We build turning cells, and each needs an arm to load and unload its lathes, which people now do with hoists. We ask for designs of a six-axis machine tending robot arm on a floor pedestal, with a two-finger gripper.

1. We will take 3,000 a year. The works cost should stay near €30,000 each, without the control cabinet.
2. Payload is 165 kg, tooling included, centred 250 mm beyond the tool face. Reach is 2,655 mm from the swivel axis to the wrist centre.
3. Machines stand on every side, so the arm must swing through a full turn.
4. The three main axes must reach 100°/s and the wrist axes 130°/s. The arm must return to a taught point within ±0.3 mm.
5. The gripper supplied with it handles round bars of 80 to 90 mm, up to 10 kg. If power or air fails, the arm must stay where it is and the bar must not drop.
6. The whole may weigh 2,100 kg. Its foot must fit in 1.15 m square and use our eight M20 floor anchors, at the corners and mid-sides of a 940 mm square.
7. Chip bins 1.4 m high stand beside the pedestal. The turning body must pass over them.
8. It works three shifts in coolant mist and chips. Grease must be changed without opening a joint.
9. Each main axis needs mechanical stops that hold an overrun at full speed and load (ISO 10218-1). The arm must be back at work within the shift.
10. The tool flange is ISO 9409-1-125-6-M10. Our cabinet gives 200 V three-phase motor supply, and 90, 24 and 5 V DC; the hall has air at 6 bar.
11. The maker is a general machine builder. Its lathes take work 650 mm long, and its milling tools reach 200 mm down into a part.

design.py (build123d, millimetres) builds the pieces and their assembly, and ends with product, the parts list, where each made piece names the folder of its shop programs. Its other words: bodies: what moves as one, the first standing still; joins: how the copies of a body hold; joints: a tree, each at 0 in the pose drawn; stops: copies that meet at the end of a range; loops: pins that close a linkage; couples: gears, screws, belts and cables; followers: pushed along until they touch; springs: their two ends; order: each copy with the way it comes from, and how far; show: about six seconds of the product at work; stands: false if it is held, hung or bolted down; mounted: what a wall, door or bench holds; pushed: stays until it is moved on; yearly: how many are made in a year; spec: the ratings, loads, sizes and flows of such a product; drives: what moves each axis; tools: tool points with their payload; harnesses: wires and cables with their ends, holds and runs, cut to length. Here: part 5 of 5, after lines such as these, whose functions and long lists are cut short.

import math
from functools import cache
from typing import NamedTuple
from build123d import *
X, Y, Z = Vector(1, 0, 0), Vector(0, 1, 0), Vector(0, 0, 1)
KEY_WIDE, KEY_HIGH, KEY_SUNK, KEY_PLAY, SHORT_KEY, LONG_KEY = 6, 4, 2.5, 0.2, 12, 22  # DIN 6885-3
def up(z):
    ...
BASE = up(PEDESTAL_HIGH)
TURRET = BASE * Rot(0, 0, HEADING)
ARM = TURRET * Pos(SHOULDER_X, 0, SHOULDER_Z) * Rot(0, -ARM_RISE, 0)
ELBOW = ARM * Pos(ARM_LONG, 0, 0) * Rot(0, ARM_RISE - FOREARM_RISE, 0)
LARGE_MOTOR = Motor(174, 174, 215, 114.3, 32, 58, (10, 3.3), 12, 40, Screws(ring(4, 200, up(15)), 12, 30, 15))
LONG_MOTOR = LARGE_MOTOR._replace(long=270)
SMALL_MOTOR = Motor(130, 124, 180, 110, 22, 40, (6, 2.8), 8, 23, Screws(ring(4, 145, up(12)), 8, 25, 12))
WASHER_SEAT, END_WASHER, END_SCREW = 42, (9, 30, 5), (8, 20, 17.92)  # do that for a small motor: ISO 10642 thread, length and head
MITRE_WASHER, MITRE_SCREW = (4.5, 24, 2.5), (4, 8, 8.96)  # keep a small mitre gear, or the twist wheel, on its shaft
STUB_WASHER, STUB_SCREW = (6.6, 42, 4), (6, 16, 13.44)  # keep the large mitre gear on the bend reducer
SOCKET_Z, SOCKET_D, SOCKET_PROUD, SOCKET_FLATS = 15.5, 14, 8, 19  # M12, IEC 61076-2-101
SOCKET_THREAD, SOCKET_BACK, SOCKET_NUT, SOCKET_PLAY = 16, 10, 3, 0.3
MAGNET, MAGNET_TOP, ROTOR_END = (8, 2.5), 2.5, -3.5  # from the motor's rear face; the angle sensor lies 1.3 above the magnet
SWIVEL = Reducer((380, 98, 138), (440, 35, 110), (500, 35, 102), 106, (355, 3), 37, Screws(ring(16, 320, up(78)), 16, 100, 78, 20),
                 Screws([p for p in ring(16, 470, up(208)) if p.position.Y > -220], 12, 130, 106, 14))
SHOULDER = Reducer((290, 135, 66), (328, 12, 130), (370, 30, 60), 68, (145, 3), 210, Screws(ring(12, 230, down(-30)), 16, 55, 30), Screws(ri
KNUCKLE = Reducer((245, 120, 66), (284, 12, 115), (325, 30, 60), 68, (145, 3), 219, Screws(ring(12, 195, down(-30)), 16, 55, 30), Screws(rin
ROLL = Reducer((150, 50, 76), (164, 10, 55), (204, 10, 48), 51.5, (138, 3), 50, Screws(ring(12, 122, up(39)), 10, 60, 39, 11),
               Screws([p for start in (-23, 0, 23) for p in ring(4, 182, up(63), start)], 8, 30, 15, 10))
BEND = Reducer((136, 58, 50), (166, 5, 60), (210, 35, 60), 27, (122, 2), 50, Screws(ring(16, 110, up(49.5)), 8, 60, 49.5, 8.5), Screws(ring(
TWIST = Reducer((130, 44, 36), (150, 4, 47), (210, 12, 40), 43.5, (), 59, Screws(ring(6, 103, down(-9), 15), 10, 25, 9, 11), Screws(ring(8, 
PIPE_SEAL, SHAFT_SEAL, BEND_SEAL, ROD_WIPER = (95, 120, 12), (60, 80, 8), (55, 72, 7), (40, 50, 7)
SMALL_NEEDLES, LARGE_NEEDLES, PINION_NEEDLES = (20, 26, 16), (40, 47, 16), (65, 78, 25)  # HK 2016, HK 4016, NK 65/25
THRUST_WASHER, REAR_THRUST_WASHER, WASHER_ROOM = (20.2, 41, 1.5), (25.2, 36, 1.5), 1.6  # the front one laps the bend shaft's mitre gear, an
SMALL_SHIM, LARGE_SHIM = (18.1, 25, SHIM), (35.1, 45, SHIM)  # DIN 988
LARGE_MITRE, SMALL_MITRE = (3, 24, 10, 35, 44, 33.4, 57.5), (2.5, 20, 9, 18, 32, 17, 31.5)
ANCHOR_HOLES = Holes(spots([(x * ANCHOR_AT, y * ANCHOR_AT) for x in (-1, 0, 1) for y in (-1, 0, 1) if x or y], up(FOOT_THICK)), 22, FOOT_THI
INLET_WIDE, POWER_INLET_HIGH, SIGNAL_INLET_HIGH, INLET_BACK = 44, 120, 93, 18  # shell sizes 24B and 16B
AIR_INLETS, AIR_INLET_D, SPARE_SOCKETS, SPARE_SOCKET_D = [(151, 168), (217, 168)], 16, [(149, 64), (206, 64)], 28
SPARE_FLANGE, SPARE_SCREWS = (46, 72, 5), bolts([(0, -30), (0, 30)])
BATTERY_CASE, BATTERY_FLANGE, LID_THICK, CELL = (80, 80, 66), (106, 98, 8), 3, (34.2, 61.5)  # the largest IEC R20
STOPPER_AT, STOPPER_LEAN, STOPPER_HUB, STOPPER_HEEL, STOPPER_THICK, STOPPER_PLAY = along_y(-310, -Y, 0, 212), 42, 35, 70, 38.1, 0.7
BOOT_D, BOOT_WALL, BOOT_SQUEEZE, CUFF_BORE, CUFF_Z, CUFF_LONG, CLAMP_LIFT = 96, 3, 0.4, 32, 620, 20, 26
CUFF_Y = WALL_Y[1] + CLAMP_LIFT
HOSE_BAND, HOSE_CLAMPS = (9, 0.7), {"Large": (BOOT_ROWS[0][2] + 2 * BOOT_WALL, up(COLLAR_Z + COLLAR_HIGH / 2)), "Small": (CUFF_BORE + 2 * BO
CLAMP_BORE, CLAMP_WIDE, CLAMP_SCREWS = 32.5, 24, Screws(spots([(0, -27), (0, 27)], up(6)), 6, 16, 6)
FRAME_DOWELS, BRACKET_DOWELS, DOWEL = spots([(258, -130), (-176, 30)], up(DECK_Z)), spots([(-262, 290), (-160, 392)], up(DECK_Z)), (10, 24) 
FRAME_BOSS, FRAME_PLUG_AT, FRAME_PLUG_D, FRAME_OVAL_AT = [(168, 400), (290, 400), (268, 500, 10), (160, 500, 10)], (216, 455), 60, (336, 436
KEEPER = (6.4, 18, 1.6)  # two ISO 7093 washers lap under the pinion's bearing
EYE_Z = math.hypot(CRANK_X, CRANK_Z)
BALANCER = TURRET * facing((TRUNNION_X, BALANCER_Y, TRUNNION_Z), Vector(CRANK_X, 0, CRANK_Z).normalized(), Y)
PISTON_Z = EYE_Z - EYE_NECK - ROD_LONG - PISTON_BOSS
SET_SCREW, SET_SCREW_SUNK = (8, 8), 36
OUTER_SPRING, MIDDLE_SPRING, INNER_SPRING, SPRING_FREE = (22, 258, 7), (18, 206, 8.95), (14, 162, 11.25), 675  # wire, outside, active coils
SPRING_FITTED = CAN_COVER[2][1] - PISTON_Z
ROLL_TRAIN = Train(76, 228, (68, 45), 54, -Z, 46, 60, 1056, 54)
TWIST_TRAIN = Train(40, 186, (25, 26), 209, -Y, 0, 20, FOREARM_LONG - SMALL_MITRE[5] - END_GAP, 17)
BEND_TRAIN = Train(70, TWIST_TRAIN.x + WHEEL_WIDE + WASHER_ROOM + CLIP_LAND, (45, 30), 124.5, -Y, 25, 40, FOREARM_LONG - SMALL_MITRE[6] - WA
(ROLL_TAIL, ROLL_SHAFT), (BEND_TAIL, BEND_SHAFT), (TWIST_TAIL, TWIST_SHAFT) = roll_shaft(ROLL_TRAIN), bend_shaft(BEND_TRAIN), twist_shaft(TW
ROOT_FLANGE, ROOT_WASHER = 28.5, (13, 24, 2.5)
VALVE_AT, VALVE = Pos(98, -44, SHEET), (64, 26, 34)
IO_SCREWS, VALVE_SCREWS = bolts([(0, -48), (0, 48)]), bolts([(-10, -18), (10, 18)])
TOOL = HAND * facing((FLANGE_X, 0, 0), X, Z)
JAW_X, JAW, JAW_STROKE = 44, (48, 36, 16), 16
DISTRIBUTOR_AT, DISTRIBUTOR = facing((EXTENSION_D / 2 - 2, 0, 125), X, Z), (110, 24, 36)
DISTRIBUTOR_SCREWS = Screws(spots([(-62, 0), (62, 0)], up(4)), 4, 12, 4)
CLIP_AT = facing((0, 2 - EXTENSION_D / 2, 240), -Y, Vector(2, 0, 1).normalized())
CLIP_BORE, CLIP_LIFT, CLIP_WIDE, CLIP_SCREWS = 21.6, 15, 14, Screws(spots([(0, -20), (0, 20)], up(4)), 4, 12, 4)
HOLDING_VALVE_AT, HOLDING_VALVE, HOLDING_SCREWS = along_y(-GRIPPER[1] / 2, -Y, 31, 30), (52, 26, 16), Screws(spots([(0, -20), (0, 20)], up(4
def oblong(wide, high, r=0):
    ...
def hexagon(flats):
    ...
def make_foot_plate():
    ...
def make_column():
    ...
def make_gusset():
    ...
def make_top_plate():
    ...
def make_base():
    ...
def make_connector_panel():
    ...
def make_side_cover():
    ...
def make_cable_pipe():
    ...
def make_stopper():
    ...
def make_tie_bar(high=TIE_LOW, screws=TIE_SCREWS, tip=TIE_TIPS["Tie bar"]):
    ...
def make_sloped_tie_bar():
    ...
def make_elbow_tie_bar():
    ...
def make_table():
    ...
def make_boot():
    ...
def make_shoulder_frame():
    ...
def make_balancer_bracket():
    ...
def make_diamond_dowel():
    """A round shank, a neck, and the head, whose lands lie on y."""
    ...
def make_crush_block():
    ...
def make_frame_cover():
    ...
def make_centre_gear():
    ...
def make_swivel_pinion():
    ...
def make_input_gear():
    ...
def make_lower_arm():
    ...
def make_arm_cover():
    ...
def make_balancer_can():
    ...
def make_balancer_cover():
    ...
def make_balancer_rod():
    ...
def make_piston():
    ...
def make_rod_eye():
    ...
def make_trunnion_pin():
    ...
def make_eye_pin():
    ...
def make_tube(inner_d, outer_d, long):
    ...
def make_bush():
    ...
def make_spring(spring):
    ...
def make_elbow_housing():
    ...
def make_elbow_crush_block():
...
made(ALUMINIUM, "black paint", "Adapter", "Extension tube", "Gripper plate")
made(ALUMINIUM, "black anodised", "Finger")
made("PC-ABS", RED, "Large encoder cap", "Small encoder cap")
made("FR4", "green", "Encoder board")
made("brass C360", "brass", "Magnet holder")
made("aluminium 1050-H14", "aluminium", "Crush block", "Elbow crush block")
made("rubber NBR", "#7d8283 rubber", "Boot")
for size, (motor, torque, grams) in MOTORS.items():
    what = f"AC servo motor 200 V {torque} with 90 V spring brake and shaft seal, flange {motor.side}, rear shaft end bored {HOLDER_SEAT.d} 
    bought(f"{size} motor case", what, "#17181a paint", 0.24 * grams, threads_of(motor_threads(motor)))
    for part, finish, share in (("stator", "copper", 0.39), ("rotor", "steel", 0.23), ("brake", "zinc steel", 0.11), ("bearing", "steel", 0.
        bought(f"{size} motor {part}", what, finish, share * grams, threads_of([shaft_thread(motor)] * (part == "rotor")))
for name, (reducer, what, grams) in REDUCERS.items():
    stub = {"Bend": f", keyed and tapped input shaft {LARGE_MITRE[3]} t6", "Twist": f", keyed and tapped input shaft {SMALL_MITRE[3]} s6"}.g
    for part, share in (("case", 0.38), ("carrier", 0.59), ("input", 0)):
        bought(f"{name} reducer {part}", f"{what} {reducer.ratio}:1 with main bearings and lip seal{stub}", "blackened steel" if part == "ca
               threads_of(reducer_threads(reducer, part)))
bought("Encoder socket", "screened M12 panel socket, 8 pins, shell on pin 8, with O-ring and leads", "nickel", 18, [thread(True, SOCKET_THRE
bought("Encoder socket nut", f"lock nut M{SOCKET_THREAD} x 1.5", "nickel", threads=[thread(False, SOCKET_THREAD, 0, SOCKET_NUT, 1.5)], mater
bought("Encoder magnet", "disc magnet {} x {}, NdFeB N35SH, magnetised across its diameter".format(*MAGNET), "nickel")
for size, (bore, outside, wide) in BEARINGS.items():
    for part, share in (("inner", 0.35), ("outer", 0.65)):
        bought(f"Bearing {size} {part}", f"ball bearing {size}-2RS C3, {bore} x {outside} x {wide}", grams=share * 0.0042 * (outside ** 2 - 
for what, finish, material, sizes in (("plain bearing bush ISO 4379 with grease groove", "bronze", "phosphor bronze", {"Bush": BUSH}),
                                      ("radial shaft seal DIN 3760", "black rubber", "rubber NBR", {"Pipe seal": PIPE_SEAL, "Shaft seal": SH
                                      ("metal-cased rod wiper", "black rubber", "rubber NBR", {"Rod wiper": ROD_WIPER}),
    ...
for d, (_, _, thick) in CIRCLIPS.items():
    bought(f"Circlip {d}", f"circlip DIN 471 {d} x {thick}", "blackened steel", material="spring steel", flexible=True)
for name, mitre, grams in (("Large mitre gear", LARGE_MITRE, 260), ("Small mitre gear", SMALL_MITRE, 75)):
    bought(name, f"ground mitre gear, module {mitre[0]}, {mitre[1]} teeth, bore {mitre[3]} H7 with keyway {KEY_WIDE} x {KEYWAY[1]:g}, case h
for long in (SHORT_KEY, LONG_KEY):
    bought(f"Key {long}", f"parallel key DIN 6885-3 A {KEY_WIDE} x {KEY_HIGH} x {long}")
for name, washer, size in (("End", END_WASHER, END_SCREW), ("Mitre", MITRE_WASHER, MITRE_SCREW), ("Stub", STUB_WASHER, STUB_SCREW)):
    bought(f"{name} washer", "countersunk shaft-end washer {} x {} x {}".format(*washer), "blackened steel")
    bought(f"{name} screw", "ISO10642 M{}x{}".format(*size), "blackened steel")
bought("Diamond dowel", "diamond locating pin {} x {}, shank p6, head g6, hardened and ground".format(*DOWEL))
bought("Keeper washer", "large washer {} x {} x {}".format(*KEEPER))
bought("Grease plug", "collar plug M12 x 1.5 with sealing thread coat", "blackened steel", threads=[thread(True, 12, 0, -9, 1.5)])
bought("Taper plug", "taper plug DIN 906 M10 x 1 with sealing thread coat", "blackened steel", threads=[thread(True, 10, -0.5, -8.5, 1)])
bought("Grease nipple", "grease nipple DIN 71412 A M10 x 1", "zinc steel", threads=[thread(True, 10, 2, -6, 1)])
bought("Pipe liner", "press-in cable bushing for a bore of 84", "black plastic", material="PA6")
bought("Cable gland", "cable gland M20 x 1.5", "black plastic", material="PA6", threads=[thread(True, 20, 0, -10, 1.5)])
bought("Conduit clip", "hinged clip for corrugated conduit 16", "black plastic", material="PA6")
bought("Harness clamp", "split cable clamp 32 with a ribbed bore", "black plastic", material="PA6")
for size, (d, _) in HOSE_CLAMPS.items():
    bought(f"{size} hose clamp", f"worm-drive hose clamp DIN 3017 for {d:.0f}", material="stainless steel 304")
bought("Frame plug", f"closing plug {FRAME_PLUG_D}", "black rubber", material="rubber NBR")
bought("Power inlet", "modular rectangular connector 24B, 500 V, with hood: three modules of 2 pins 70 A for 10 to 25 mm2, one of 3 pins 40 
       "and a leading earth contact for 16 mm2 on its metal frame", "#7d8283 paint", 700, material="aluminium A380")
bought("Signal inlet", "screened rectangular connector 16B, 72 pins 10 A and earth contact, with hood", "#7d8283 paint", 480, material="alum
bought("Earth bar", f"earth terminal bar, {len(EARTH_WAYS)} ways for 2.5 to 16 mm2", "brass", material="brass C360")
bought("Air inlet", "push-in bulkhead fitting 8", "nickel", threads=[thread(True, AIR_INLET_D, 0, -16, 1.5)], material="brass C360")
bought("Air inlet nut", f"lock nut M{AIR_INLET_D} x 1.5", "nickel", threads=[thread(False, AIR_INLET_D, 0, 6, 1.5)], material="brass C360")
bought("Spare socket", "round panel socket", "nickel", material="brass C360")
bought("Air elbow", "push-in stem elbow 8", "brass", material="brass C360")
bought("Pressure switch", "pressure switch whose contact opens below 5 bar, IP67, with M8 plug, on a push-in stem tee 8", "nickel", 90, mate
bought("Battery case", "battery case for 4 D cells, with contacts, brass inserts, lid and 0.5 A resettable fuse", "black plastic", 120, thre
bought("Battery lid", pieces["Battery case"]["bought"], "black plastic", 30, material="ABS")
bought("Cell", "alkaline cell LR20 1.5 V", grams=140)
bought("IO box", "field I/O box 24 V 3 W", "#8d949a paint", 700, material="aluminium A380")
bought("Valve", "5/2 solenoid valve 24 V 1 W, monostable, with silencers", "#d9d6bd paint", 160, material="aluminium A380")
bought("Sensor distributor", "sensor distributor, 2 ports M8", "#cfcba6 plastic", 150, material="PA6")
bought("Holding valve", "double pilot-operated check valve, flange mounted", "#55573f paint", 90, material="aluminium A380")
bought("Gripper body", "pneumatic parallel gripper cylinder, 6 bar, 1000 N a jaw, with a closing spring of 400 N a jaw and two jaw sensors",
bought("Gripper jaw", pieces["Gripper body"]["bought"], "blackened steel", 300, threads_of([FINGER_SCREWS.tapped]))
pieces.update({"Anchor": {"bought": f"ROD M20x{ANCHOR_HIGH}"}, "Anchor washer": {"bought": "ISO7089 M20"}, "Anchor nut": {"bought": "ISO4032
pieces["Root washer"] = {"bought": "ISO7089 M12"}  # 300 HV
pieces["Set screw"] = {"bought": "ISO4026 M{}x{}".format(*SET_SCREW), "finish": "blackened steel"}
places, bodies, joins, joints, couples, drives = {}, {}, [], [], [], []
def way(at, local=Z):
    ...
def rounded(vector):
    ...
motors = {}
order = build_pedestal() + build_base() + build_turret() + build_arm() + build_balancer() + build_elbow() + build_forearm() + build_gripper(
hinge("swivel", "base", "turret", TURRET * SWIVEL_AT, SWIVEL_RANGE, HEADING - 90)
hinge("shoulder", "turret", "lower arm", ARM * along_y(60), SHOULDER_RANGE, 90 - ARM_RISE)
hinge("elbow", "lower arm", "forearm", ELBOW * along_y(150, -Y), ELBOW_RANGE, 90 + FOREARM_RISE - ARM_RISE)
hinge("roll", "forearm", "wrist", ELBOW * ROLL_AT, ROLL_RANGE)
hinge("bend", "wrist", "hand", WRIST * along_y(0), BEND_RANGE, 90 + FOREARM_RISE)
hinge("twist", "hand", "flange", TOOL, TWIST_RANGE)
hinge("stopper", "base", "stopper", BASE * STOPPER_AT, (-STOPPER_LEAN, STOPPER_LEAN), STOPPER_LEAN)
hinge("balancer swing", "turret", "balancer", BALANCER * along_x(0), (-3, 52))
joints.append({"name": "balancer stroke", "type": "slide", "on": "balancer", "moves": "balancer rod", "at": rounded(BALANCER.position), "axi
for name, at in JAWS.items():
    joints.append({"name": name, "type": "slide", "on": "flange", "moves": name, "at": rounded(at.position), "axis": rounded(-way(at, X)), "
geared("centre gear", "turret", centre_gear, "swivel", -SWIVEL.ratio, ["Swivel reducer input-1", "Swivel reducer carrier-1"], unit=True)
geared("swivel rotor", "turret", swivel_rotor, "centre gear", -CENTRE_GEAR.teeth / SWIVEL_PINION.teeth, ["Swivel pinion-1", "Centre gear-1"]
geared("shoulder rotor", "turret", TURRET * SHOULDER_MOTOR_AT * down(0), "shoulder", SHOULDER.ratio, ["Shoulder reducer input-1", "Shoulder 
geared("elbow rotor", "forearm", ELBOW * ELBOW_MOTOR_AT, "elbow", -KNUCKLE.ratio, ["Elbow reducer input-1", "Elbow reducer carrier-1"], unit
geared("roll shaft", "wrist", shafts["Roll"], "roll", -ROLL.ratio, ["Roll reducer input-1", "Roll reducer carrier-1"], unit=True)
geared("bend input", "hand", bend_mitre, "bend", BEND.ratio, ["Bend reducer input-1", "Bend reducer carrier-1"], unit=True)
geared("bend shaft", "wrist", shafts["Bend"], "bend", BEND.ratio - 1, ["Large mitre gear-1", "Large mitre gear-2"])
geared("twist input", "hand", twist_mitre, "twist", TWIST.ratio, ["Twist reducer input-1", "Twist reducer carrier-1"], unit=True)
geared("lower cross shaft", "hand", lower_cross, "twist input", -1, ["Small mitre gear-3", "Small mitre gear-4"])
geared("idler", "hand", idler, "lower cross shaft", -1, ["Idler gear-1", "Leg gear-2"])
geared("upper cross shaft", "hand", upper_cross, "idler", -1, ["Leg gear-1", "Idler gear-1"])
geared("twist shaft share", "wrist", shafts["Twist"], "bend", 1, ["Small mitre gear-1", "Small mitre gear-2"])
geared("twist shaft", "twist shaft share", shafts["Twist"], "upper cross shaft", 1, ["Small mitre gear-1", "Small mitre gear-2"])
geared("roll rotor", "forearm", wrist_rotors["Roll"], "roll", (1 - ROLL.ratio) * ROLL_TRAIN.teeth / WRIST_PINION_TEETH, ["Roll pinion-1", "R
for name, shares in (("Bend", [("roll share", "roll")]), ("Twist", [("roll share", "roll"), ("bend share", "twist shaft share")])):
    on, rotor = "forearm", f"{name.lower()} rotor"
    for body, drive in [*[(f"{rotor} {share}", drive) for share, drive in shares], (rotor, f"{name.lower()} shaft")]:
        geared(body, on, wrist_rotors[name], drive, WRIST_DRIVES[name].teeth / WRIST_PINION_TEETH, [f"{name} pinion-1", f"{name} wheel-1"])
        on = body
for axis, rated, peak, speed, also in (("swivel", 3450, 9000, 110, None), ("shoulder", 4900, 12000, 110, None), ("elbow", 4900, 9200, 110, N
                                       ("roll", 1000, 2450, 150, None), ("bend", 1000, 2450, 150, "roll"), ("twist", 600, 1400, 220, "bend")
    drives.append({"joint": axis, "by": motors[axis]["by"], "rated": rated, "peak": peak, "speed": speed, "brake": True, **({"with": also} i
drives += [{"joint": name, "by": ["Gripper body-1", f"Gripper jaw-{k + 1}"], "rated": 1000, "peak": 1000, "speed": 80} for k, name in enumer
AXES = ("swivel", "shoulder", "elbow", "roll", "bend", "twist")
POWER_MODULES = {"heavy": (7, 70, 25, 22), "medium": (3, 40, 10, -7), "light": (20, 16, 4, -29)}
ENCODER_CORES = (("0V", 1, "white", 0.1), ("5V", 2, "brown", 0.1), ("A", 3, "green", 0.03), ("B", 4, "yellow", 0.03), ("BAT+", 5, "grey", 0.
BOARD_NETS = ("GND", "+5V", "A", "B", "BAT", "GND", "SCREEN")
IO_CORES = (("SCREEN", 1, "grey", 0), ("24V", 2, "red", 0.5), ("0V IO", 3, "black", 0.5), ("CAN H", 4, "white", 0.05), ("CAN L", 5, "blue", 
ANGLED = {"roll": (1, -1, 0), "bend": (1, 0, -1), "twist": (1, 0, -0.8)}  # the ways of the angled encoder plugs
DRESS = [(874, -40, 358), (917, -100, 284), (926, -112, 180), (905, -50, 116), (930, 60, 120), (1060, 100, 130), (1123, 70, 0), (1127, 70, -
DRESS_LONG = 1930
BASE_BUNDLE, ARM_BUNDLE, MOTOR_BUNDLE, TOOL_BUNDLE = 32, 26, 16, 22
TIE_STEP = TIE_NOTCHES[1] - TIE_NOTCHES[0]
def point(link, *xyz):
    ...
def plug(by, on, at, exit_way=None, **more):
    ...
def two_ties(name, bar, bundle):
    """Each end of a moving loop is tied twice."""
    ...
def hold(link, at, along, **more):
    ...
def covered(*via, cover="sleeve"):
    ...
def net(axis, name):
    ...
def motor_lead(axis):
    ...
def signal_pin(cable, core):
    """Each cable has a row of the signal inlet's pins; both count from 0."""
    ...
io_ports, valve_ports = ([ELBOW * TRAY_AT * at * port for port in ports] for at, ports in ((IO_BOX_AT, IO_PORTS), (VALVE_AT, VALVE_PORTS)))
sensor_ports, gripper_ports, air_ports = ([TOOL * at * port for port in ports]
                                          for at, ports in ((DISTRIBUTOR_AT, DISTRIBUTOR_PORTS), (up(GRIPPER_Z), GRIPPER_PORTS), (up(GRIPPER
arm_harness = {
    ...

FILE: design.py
    "runs": [*[[module, 110, "inlet fork"] for module in POWER_MODULES], covered("inlet fork", 225, "base tip", cover="ties"), covered("signal", 275, "base tip", cover="ties"),
             ["air", 305, point(BASE, 130, -360, 125), "base tip"], ["cells", 55, "plus", 42, "minus", 135, "signal"], ["inlet fork", 125, "earths"], ["inlet fork", 95, "earth"],
             ["base tip", TIE_STEP, "base root", 760, point(BASE, 0, -90, 50), point(BASE, 0, -5, 90), point(BASE, 0, 0, 200), point(TURRET, 0, 0, 340), point(TURRET, 0, 0, 470), point(TURRET, 0, -20, 560), "cuff"],
             covered("cuff", 30, "clamp 1", 320, point(TURRET, -25, CUFF_Y, 722), point(TURRET, -85, CUFF_Y, 745), point(TURRET, -155, CUFF_Y, 695), "clamp 2", 121, "first fork", 152, point(TURRET, -72, -58, 450), "second fork",
                     258, point(TURRET, 58, -62, 425), point(TURRET, 84, 0, 430), "branch", 165, point(TURRET, 40, 180, 440), "deck", 220, point(TURRET, -10, 330, 440), "slope root", TIE_STEP, "slope tip"),
             covered("first fork", 200, point(TURRET, -92, -60, 455), point(TURRET, -110, -115, 445), "swivel fork"),
             covered("second fork", 228, point(TURRET, 60, -88, 440), point(TURRET, 115, -120, 485), "pad", 70, "shoulder fork"),
             covered("slope tip", 642, "hub tip", TIE_STEP, "hub root", 256, "arm", 212, "head root", TIE_STEP, "head tip", 690, point(ELBOW, 20, 440, 100), "elbow tip", TIE_STEP, "elbow root", 108, "elbow inner"),
             covered("elbow inner", 515, point(ELBOW, 130, 25, 190), point(ELBOW, 122, -5, 60), point(ELBOW, 122, -40, -40), "elbow fork"),
             covered("elbow inner", 467, point(ELBOW, 125, 30, 190), point(ELBOW, 108, -10, 112), point(ELBOW, 118, -100, 100), "wrist fork"),
             covered("swivel fork", 100, "swivel motor"), ["swivel fork", 295, "swivel encoder"], covered("shoulder fork", 110, "shoulder motor"), ["shoulder fork", 240, "shoulder encoder"],
             covered("elbow fork", 130, "elbow motor"), ["elbow fork", 295, "elbow encoder"], covered("elbow inner", 163, "roll motor"), ["elbow inner", 325, point(ELBOW, 80, 35, 224), "roll encoder"],
             covered("wrist fork", 248, "bend motor"), ["wrist fork", 288, "bend encoder"], covered("wrist fork", 104, "twist motor"), ["wrist fork", 218, point(ELBOW, 70, -178, 165), "twist encoder"],
             covered("elbow inner", 540, point(ELBOW, 140, 18, 170), point(ELBOW, 112, -25, 70), point(ELBOW, 170, -80, 30), "gland", cover="grey braid"),
             covered("gland", 495, point(ELBOW, 393, -115, 55), point(ELBOW, 455, -125, 153), point(ELBOW, 400, -100, 303), "tray fork", cover="grey braid"),
             ["tray fork", 115, "io"], ["tray fork", 340, point(ELBOW, 600, -75, 360), "valve"]],
    "wires": [*[["PE", f"earths.{n}", to, f"{mm2} mm2 PTFE flex green-yellow"] for n, to, mm2 in ((1, "heavy.PE", 16), (8, "earth.1", 16), (9, "signal.PE", 2.5))],
              *[wire for axis in AXES for wire in motor_lead(axis)],
              *[[name, f"{splice}.1", to, f"AWG24 {colour}", 0.05] for name, splice, pin, core, colour in (("BAT+", "plus", 1, 4, "red"), ("BAT-", "minus", 2, 5, "black"))
                for to in (f"cells.{pin}", *[f"signal.{signal_pin(k, core)}" for k in range(len(AXES))])]],
    "cables": [*[{"kind": "6x0.14 screened twisted-pair robot cable", "from": "signal", "to": f"{axis} encoder",
                  "cores": [[net(axis, name), str(signal_pin(k, core)), str(pin), colour, amps] for core, (name, pin, colour, amps) in enumerate(ENCODER_CORES)]} for k, axis in enumerate(AXES)],
               {"kind": "4x0.25 screened twisted-pair robot cable", "from": "signal", "to": "io",
                "cores": [[name, str(signal_pin(len(AXES), core)), str(pin), colour, amps] for core, (name, pin, colour, amps) in enumerate(IO_CORES)]},
               {"kind": "black PU hose", "d": 8, "from": "air", "to": "valve"}]}
tool_harness = {
    "name": "Tool",
    "ends": {"open": plug("fitting", "Valve-1", valve_ports[0]), "shut": plug("fitting", "Valve-1", valve_ports[1]), "inputs": plug("M12 4", "IO box-1", io_ports[1]),
             "opens": plug("fitting", "Holding valve-1", air_ports[0]), "shuts": plug("fitting", "Holding valve-1", air_ports[1]),
             "sensors": plug("M12 4", "Sensor distributor-1", sensor_ports[0], -way(TOOL, Y))},
    "holds": {**two_ties("tray", "Tie bar-8", TOOL_BUNDLE), "tool": {"by": "Conduit clip-1", **hold(TOOL * CLIP_AT, (0, 0, CLIP_LIFT), X)}},
    "runs": [["open", 130, "tray root"], ["shut", 125, "tray root"], ["inputs", 95, "tray root"],
             covered("tray root", TIE_STEP, "tray tip", DRESS_LONG, *[point(ELBOW, *p) for p in DRESS], "tool", cover="conduit 16"),
             ["tool", 155, "opens"], ["tool", 160, "shuts"], ["tool", 245, "sensors"]],
    "cables": [{"kind": "black PU hose", "d": 6, "from": "open", "to": "opens"}, {"kind": "black PU hose", "d": 6, "from": "shut", "to": "shuts"},
               {"kind": "4x0.34 robot cable", "from": "inputs", "to": "sensors",
                "cores": [["24V", "1", "1", "brown", 0.05], ["JAWS SHUT", "2", "2", "white", 0.01], ["0V IO", "3", "3", "blue", 0.05], ["JAWS OPEN", "4", "4", "black", 0.01]]}]}


def lead(name, signal, first, length, second):
    return {"name": name, "ends": {"a": {**first, "keyed": "by a label"}, "b": {**second, "keyed": "by a label"}}, "runs": [["a", length, "b"]],
            "cables": [{"kind": "3x0.25 cable", "from": "a", "to": "b", "cores": [["24V", "1", "1", "brown", 0.05], ["0V IO", "3", "3", "blue", 0.05], [signal, "2", "2", "black", 0.05]]}]}


def socket_leads(axis):
    """The socket's own leads cross the cap to the board's far end, so they are plugged in before the cap goes on."""
    motor = motors[axis]
    return {"name": f"{axis.title()} encoder", "after": motor["board"],
            "ends": {"board": {"board": motor["board"], "ref": "J1"}, "socket": plug("lead", *motor["leads"], pitch=1.2)},
            "runs": [["board", 105 if axis in ANGLED else 125, point(motor["rear"], -10, 14, 30), "socket"]],
            "wires": [[name, f"board.{k}", f"socket.{pin}", f"AWG28 {colour}", amps] for k, (name, (_, pin, colour, amps)) in enumerate(zip(BOARD_NETS, ENCODER_CORES), 1)]}


harnesses = [*map(socket_leads, AXES), arm_harness, tool_harness,
             lead("Valve", "VALVE", plug("M8 3", "IO box-1", io_ports[2], way(ELBOW, X)), 130, plug("M8 3", "Valve-1", valve_ports[2], -way(ELBOW, X))),
             *[lead(f"Sensor {state}", f"JAWS {state.upper()}", plug("M8 3", "Sensor distributor-1", sensor_ports[k], way(TOOL, Vector(0, k - 2, 1).normalized())), length,
                    plug("M8 3", "Gripper body-1", gripper_ports[k - 1], -way(TOOL))) for k, state, length in ((1, "open", 245), (2, "shut", 200))]]


def copies(name, shape):
    return [at * shape for at in places[name]]


if __name__ == "__main__":
    assembly = Compound(children=[
        *copies("Foot plate", make_foot_plate()),  # Foot plate
        *copies("Column", make_column()),  # Column
        *copies("Gusset", make_gusset()),  # Gusset
        *copies("Top plate", make_top_plate()),  # Top plate
        *copies("Base", make_base()),  # Base
        *copies("Connector panel", make_connector_panel()),  # Connector panel
        *copies("Side cover", make_side_cover()),  # Side cover
        *copies("Table", make_table()),  # Table
        *copies("Shoulder frame", make_shoulder_frame()),  # Shoulder frame
        *copies("Balancer bracket", make_balancer_bracket()),  # Balancer bracket
        *copies("Lower arm", make_lower_arm()),  # Lower arm
        *copies("Balancer can", make_balancer_can()),  # Balancer can
        *copies("Balancer cover", make_balancer_cover()),  # Balancer cover
        *copies("Wrist body", make_wrist_body()),  # Wrist body
        *copies("Hand", make_hand()),  # Hand
        *copies("Elbow housing", make_elbow_housing()),  # Elbow housing
        *copies("Elbow crush block", make_elbow_crush_block()),  # Elbow crush block
        *copies("Forearm", make_forearm()),  # Forearm
        *copies("Bend cover", make_bend_cover()),  # Bend cover
        *copies("Frame cover", make_frame_cover()),  # Frame cover
        *copies("Arm cover", make_arm_cover()),  # Arm cover
        *copies("Leg cover", make_leg_cover()),  # Leg cover
        *copies("Leg gasket", make_leg_gasket()),  # Leg gasket
        *copies("Tray", make_tray()),  # Tray
        *copies("Tie bar", make_tie_bar()),  # Tie bar
        *copies("Sloped tie bar", make_sloped_tie_bar()),  # Sloped tie bar
        *copies("Elbow tie bar", make_elbow_tie_bar()),  # Elbow tie bar
        *copies("Centre gear", make_centre_gear()),  # Centre gear
        *copies("Swivel pinion", make_swivel_pinion()),  # Swivel pinion
        *copies("Input gear", make_input_gear()),  # Input gear
        *copies("Leg gear", make_leg_gear()),  # Leg gear
        *copies("Idler gear", make_idler_gear()),  # Idler gear
        *copies("Roll pinion", make_wrist_pinion(ROLL_TRAIN)),  # Roll pinion
        *copies("Roll wheel", make_wrist_wheel(ROLL_TRAIN)),  # Roll wheel
        *copies("Bend pinion", make_wrist_pinion(BEND_TRAIN)),  # Bend pinion
        *copies("Bend wheel", make_wrist_wheel(BEND_TRAIN)),  # Bend wheel
        *copies("Twist pinion", make_wrist_pinion(TWIST_TRAIN)),  # Twist pinion
        *copies("Twist wheel", make_wrist_wheel(TWIST_TRAIN)),  # Twist wheel
        *copies("Roll shaft", make_drive_shaft(ROLL_SHAFT)),  # Roll shaft
        *copies("Roll shaft tail", make_drive_shaft(ROLL_TAIL)),  # Roll shaft tail
        *copies("Bend shaft", make_drive_shaft(BEND_SHAFT)),  # Bend shaft
        *copies("Bend shaft tail", make_drive_shaft(BEND_TAIL)),  # Bend shaft tail
        *copies("Twist shaft", make_drive_shaft(TWIST_SHAFT)),  # Twist shaft
        *copies("Twist shaft tail", make_drive_shaft(TWIST_TAIL)),  # Twist shaft tail
        *copies("Cable pipe", make_cable_pipe()),  # Cable pipe
        *copies("Pinion sleeve", make_pinion_sleeve()),  # Pinion sleeve
        *copies("Cartridge", make_cartridge()),  # Cartridge
        *copies("Cross shaft", make_cross_shaft()),  # Cross shaft
        *copies("Idler pin", make_idler_pin()),  # Idler pin
        *copies("Trunnion pin", make_trunnion_pin()),  # Trunnion pin
        *copies("Eye pin", make_eye_pin()),  # Eye pin
        *copies("Tool flange", make_tool_flange()),  # Tool flange
        *copies("Balancer rod", make_balancer_rod()),  # Balancer rod
        *copies("Piston", make_piston()),  # Piston
        *copies("Rod eye", make_rod_eye()),  # Rod eye
        *copies("Outer spring", make_spring(OUTER_SPRING)),  # Outer spring
        *copies("Middle spring", make_spring(MIDDLE_SPRING)),  # Middle spring
        *copies("Inner spring", make_spring(INNER_SPRING)),  # Inner spring
        *copies("Adapter", make_adapter()),  # Adapter
        *copies("Extension tube", make_extension_tube()),  # Extension tube
        *copies("Gripper plate", make_gripper_plate()),  # Gripper plate
        *copies("Finger", make_finger()),  # Finger
        *copies("Large encoder cap", make_encoder_cap(LARGE_MOTOR)),  # Large encoder cap
        *copies("Small encoder cap", make_encoder_cap(SMALL_MOTOR)),  # Small encoder cap
        *copies("Encoder board", make_encoder_board()),  # Encoder board
        *copies("Large cap gasket", make_cap_gasket(LARGE_MOTOR)),  # Large cap gasket
        *copies("Small cap gasket", make_cap_gasket(SMALL_MOTOR)),  # Small cap gasket
        *copies("Bearing retainer", make_bearing_retainer()),  # Bearing retainer
        *copies("Stopper", make_stopper()),  # Stopper
        *copies("Crush block", make_crush_block()),  # Crush block
        *copies("Magnet holder", make_magnet_holder()),  # Magnet holder
        *copies("Boot", make_boot()),  # Boot
        *copies("Large motor case", make_motor_case(LARGE_MOTOR)),  # Large motor case
        *copies("Large motor stator", make_motor_stator(LARGE_MOTOR)),  # Large motor stator
        *copies("Large motor rotor", make_motor_rotor(LARGE_MOTOR)),  # Large motor rotor
        *copies("Large motor brake", make_motor_brake(LARGE_MOTOR)),  # Large motor brake
        *copies("Large motor bearing", make_motor_bearing(LARGE_MOTOR)),  # Large motor bearing
        *copies("Large motor socket", make_motor_socket(LARGE_MOTOR)),  # Large motor socket
        *copies("Long motor case", make_motor_case(LONG_MOTOR)),  # Long motor case
        *copies("Long motor stator", make_motor_stator(LONG_MOTOR)),  # Long motor stator
        *copies("Long motor rotor", make_motor_rotor(LONG_MOTOR)),  # Long motor rotor
        *copies("Long motor brake", make_motor_brake(LONG_MOTOR)),  # Long motor brake
        *copies("Long motor bearing", make_motor_bearing(LONG_MOTOR)),  # Long motor bearing
        *copies("Long motor socket", make_motor_socket(LONG_MOTOR)),  # Long motor socket
        *copies("Small motor case", make_motor_case(SMALL_MOTOR)),  # Small motor case
        *copies("Small motor stator", make_motor_stator(SMALL_MOTOR)),  # Small motor stator
        *copies("Small motor rotor", make_motor_rotor(SMALL_MOTOR)),  # Small motor rotor
        *copies("Small motor brake", make_motor_brake(SMALL_MOTOR)),  # Small motor brake
        *copies("Small motor bearing", make_motor_bearing(SMALL_MOTOR)),  # Small motor bearing
        *copies("Small motor socket", make_motor_socket(SMALL_MOTOR)),  # Small motor socket
        *copies("Swivel reducer case", make_reducer_case(SWIVEL)),  # Swivel reducer case
        *copies("Swivel reducer carrier", make_reducer_carrier(SWIVEL)),  # Swivel reducer carrier
        *copies("Swivel reducer input", make_reducer_input(SWIVEL)),  # Swivel reducer input
        *copies("Shoulder reducer case", make_reducer_case(SHOULDER)),  # Shoulder reducer case
        *copies("Shoulder reducer carrier", make_reducer_carrier(SHOULDER)),  # Shoulder reducer carrier
        *copies("Shoulder reducer input", make_reducer_input(SHOULDER)),  # Shoulder reducer input
        *copies("Elbow reducer case", make_reducer_case(KNUCKLE)),  # Elbow reducer case
        *copies("Elbow reducer carrier", make_reducer_carrier(KNUCKLE)),  # Elbow reducer carrier
        *copies("Elbow reducer input", make_reducer_input(KNUCKLE)),  # Elbow reducer input
        *copies("Roll reducer case", make_reducer_case(ROLL)),  # Roll reducer case
        *copies("Roll reducer carrier", make_reducer_carrier(ROLL)),  # Roll reducer carrier
        *copies("Roll reducer input", make_reducer_input(ROLL)),  # Roll reducer input
        *copies("Bend reducer case", make_reducer_case(BEND)),  # Bend reducer case
        *copies("Bend reducer carrier", make_reducer_carrier(BEND)),  # Bend reducer carrier
        *copies("Bend reducer input", make_reducer_input(BEND)),  # Bend reducer input
        *copies("Twist reducer case", make_reducer_case(TWIST)),  # Twist reducer case
        *copies("Twist reducer carrier", make_reducer_carrier(TWIST)),  # Twist reducer carrier
        *copies("Twist reducer input", make_reducer_input(TWIST)),  # Twist reducer input
        *copies("Encoder socket", make_encoder_socket()),  # Encoder socket
        *copies("Encoder socket nut", make_bulkhead_nut(SOCKET_THREAD, SOCKET_FLATS, SOCKET_NUT)),  # Encoder socket nut
        *copies("Encoder magnet", make_tube(0, *MAGNET)),  # Encoder magnet
        *copies("Bearing 6004 inner", make_bearing_ring("6004", inner=True)),  # Bearing 6004 inner
        *copies("Bearing 6004 outer", make_bearing_ring("6004", inner=False)),  # Bearing 6004 outer
        *copies("Bearing 6908 inner", make_bearing_ring("6908", inner=True)),  # Bearing 6908 inner
        *copies("Bearing 6908 outer", make_bearing_ring("6908", inner=False)),  # Bearing 6908 outer
        *copies("Bearing 6912 inner", make_bearing_ring("6912", inner=True)),  # Bearing 6912 inner
        *copies("Bearing 6912 outer", make_bearing_ring("6912", inner=False)),  # Bearing 6912 outer
        *copies("Bearing 6202 inner", make_bearing_ring("6202", inner=True)),  # Bearing 6202 inner
        *copies("Bearing 6202 outer", make_bearing_ring("6202", inner=False)),  # Bearing 6202 outer
        *copies("Bearing 6811 inner", make_bearing_ring("6811", inner=True)),  # Bearing 6811 inner
        *copies("Bearing 6811 outer", make_bearing_ring("6811", inner=False)),  # Bearing 6811 outer
        *copies("Bearing 6830 inner", make_bearing_ring("6830", inner=True)),  # Bearing 6830 inner
        *copies("Bearing 6830 outer", make_bearing_ring("6830", inner=False)),  # Bearing 6830 outer
        *copies("Bush", make_bush()),  # Bush
        *copies("Pipe seal", make_running_ring(*PIPE_SEAL)),  # Pipe seal
        *copies("Shaft seal", make_running_ring(*SHAFT_SEAL)),  # Shaft seal
        *copies("Bend seal", make_running_ring(*BEND_SEAL)),  # Bend seal
        *copies("Rod wiper", make_running_ring(*ROD_WIPER)),  # Rod wiper
        *copies("Small needle bearing", make_running_ring(*SMALL_NEEDLES)),  # Small needle bearing
        *copies("Large needle bearing", make_running_ring(*LARGE_NEEDLES)),  # Large needle bearing
        *copies("Pinion needle bearing", make_running_ring(*PINION_NEEDLES)),  # Pinion needle bearing
        *copies("Thrust washer", make_tube(*THRUST_WASHER)),  # Thrust washer
        *copies("Rear thrust washer", make_tube(*REAR_THRUST_WASHER)),  # Rear thrust washer
        *copies("Small shim", make_tube(*SMALL_SHIM)),  # Small shim
        *copies("Large shim", make_tube(*LARGE_SHIM)),  # Large shim
        *copies("Circlip 15", make_circlip(15)),  # Circlip 15
        *copies("Circlip 38", make_circlip(38)),  # Circlip 38
        *copies("Circlip 40", make_circlip(40)),  # Circlip 40
        *copies("Circlip 56", make_circlip(56)),  # Circlip 56
        *copies("Circlip 60", make_circlip(60)),  # Circlip 60
        *copies("Large mitre gear", make_mitre(*LARGE_MITRE)),  # Large mitre gear
        *copies("Small mitre gear", make_mitre(*SMALL_MITRE)),  # Small mitre gear
        *copies("Key 12", make_key(SHORT_KEY)),  # Key 12
        *copies("Key 22", make_key(LONG_KEY)),  # Key 22
        *copies("End washer", make_countersunk_washer(END_WASHER, END_SCREW)),  # End washer
        *copies("End screw", make_countersunk_screw(*END_SCREW)),  # End screw
        *copies("Mitre washer", make_countersunk_washer(MITRE_WASHER, MITRE_SCREW)),  # Mitre washer
        *copies("Mitre screw", make_countersunk_screw(*MITRE_SCREW)),  # Mitre screw
        *copies("Stub washer", make_countersunk_washer(STUB_WASHER, STUB_SCREW)),  # Stub washer
        *copies("Stub screw", make_countersunk_screw(*STUB_SCREW)),  # Stub screw
        *copies("Keeper washer", make_tube(*KEEPER)),  # Keeper washer
        *copies("Root washer", make_tube(*ROOT_WASHER)),  # Root washer
        *copies("Grease plug", make_grease_plug()),  # Grease plug
        *copies("Taper plug", make_taper_plug()),  # Taper plug
        *copies("Grease nipple", make_grease_nipple()),  # Grease nipple
        *copies("Pipe liner", make_pipe_liner()),  # Pipe liner
        *copies("Cable gland", make_cable_gland()),  # Cable gland
        *copies("Conduit clip", make_clip(CLIP_BORE, CLIP_LIFT, CLIP_WIDE, CLIP_SCREWS)),  # Conduit clip
        *copies("Harness clamp", make_clip(CLAMP_BORE, CLAMP_LIFT, CLAMP_WIDE, CLAMP_SCREWS)),  # Harness clamp
        *copies("Large hose clamp", make_hose_clamp(HOSE_CLAMPS["Large"][0])),  # Large hose clamp
        *copies("Small hose clamp", make_hose_clamp(HOSE_CLAMPS["Small"][0])),  # Small hose clamp
        *copies("Earth bar", make_earth_bar()),  # Earth bar
        *copies("Frame plug", make_tube(0, FRAME_PLUG_D, 9)),  # Frame plug
        *copies("Power inlet", make_inlet(POWER_INLET_HIGH)),  # Power inlet
        *copies("Signal inlet", make_inlet(SIGNAL_INLET_HIGH)),  # Signal inlet
        *copies("Air inlet", make_bulkhead(AIR_INLET_D, 26, hexagon(25))),  # Air inlet
        *copies("Air inlet nut", make_bulkhead_nut(AIR_INLET_D)),  # Air inlet nut
        *copies("Air elbow", make_air_elbow()),  # Air elbow
        *copies("Pressure switch", make_pressure_switch()),  # Pressure switch
        *copies("Spare socket", make_bulkhead(SPARE_SOCKET_D, 20, oblong(*SPARE_FLANGE), SPARE_SCREWS)),  # Spare socket
        *copies("Battery case", make_battery_case()),  # Battery case
        *copies("Battery lid", make_battery_lid()),  # Battery lid
        *copies("Cell", make_tube(0, *CELL)),  # Cell
        *copies("IO box", make_io_box()),  # IO box
        *copies("Valve", make_unit(VALVE, VALVE_SCREWS, VALVE_PORTS)),  # Valve
        *copies("Holding valve", make_unit(HOLDING_VALVE, HOLDING_SCREWS, HOLDING_PORTS)),  # Holding valve
        *copies("Sensor distributor", make_unit(DISTRIBUTOR, DISTRIBUTOR_SCREWS, DISTRIBUTOR_PORTS)),  # Sensor distributor
        *copies("Gripper body", make_gripper_body()),  # Gripper body
        *copies("Gripper jaw", make_gripper_jaw()),  # Gripper jaw
        *copies("Anchor", make_anchor()),  # Anchor
        *copies("Anchor washer", make_tube(21, 37, 3)),  # Anchor washer
        *copies("Anchor nut", make_nut()),  # Anchor nut

        *copies("Dowel", make_tube(0, *DOWEL)),  # Dowel
        *copies("Diamond dowel", make_diamond_dowel()),  # Diamond dowel
        *copies("O-ring 90", make_o_ring(90, 3)),  # O-ring 90
        *copies("O-ring 435", make_o_ring(435, 3)),  # O-ring 435
        *copies("O-ring 355", make_o_ring(355, 3)),  # O-ring 355
        *copies("O-ring 109", make_o_ring(109, 3)),  # O-ring 109
        *copies("O-ring 323", make_o_ring(323, 3)),  # O-ring 323
        *copies("O-ring 145", make_o_ring(145, 3)),  # O-ring 145
        *copies("O-ring 279", make_o_ring(279, 3)),  # O-ring 279
        *copies("O-ring 159", make_o_ring(159, 3)),  # O-ring 159
        *copies("O-ring 138", make_o_ring(138, 3)),  # O-ring 138
        *copies("O-ring 161", make_o_ring(161, 3)),  # O-ring 161
        *copies("O-ring 122", make_o_ring(122, 2)),  # O-ring 122
        *copies("O-ring 142", make_o_ring(142, 2)),  # O-ring 142
        *copies("O-ring 197", make_o_ring(197, 3)),  # O-ring 197
        *copies("O-ring 105", make_o_ring(105, 3)),  # O-ring 105
        *copies("O-ring 50", make_o_ring(50, 3)),  # O-ring 50
        *copies("Lock nut M4", make_lock_nut(4)),  # Lock nut M4
        *copies("Lock nut M6", make_lock_nut(6)),  # Lock nut M6
        *copies("Set screw", make_set_screw(*SET_SCREW)),  # Set screw
        *copies("Screw M3x8", make_screw(3, 8)),  # Screw M3x8
        *copies("Screw M4x10", make_screw(4, 10)),  # Screw M4x10
        *copies("Screw M4x12", make_screw(4, 12)),  # Screw M4x12
        *copies("Screw M4x14", make_screw(4, 14)),  # Screw M4x14
        *copies("Screw M4x20", make_screw(4, 20)),  # Screw M4x20
        *copies("Screw M5x16", make_screw(5, 16)),  # Screw M5x16
        *copies("Screw M5x30", make_screw(5, 30)),  # Screw M5x30
        *copies("Screw M6x10", make_screw(6, 10)),  # Screw M6x10
        *copies("Screw M6x12", make_screw(6, 12)),  # Screw M6x12
        *copies("Screw M6x14", make_screw(6, 14)),  # Screw M6x14
        *copies("Screw M6x16", make_screw(6, 16)),  # Screw M6x16
        *copies("Screw M6x20", make_screw(6, 20)),  # Screw M6x20
        *copies("Screw M8x10", make_screw(8, 10)),  # Screw M8x10
        *copies("Screw M8x25", make_screw(8, 25)),  # Screw M8x25
        *copies("Screw M8x30", make_screw(8, 30)),  # Screw M8x30
        *copies("Screw M8x60", make_screw(8, 60)),  # Screw M8x60
        *copies("Screw M10x25", make_screw(10, 25)),  # Screw M10x25
        *copies("Screw M10x30", make_screw(10, 30)),  # Screw M10x30
        *copies("Screw M10x40", make_screw(10, 40)),  # Screw M10x40
        *copies("Screw M10x60", make_screw(10, 60)),  # Screw M10x60
        *copies("Screw M12x30", make_screw(12, 30)),  # Screw M12x30
        *copies("Screw M12x45", make_screw(12, 45)),  # Screw M12x45
        *copies("Screw M12x55", make_screw(12, 55)),  # Screw M12x55
        *copies("Screw M12x100", make_screw(12, 100)),  # Screw M12x100
        *copies("Screw M12x130", make_screw(12, 130)),  # Screw M12x130
        *copies("Screw M16x45", make_screw(16, 45)),  # Screw M16x45
        *copies("Screw M16x55", make_screw(16, 55)),  # Screw M16x55
        *copies("Screw M16x100", make_screw(16, 100)),  # Screw M16x100
        *copies("Screw M20x70", make_screw(20, 70)),  # Screw M20x70
    ])

product = {
    "name": "Six-axis machine tending robot, 165 kg, on a pedestal",
    "yearly": 3000,
    "pieces": pieces,
    "bodies": bodies,
    "joins": joins,
    "joints": joints,
    "couples": couples,
    "drives": drives,
    "stops": [{"joint": "stopper", "at": at, "between": ["Stopper-1", "Base-1"]} for at in (0, -2 * STOPPER_LEAN)],
    "followers": [{"joint": "stopper", "between": ["Stopper-1", "Table-1"], "pushed": True}],
    "loops": [{"between": ["balancer rod", "lower arm"], "at": rounded((BALANCER * up(EYE_Z)).position), "axis": rounded(way(ARM, Y))}],
    "springs": [{"copy": f"{name}-1", "from": ["balancer rod", rounded((BALANCER * up(PISTON_Z)).position)], "to": ["balancer", rounded((BALANCER * up(PISTON_Z + SPRING_FITTED)).position)]}
                for name in SPRINGS],
    "tools": [{"on": "Tool flange-1", "at": rounded(TOOL.position), "payload_kg": 165}],
    "harnesses": harnesses,
    "order": order,
    "show": [{"move": {"shoulder": 8, "elbow": -6, "bend": -14}, "seconds": 0.7},
             {"move": {"front jaw": JAW_STROKE, "rear jaw": JAW_STROKE}, "seconds": 0.3},
             {"move": {"shoulder": -62, "elbow": -58, "bend": 4}, "seconds": 1.1},
             {"move": {"swivel": 110, "roll": 90, "bend": -40, "twist": 90}, "seconds": 1.6},
             {"move": {"shoulder": -14, "elbow": -62, "roll": 0, "bend": -48, "twist": 180}, "seconds": 1.1},
             {"move": {"front jaw": 0, "rear jaw": 0}, "seconds": 0.3},
             {"move": {"swivel": 0, "shoulder": 0, "elbow": 0, "bend": 0, "twist": 0}, "seconds": 1.6}],
    "stands": False,  # it is anchored, and works behind a fence whose gate is in the cabinet's stop circuit
    "mounted": ["Foot plate-1", *[f"Anchor-{k + 1}" for k in range(len(ANCHOR_HOLES.places))]],
    # Mass: 1170 kg of arm, and an estimated 670 kg of pedestal and gripper
    "spec": {"grams": 1840000, "volts": 200, "watts": 2500, "mates": [["Tool flange-1", "PCD 125"]]},
}
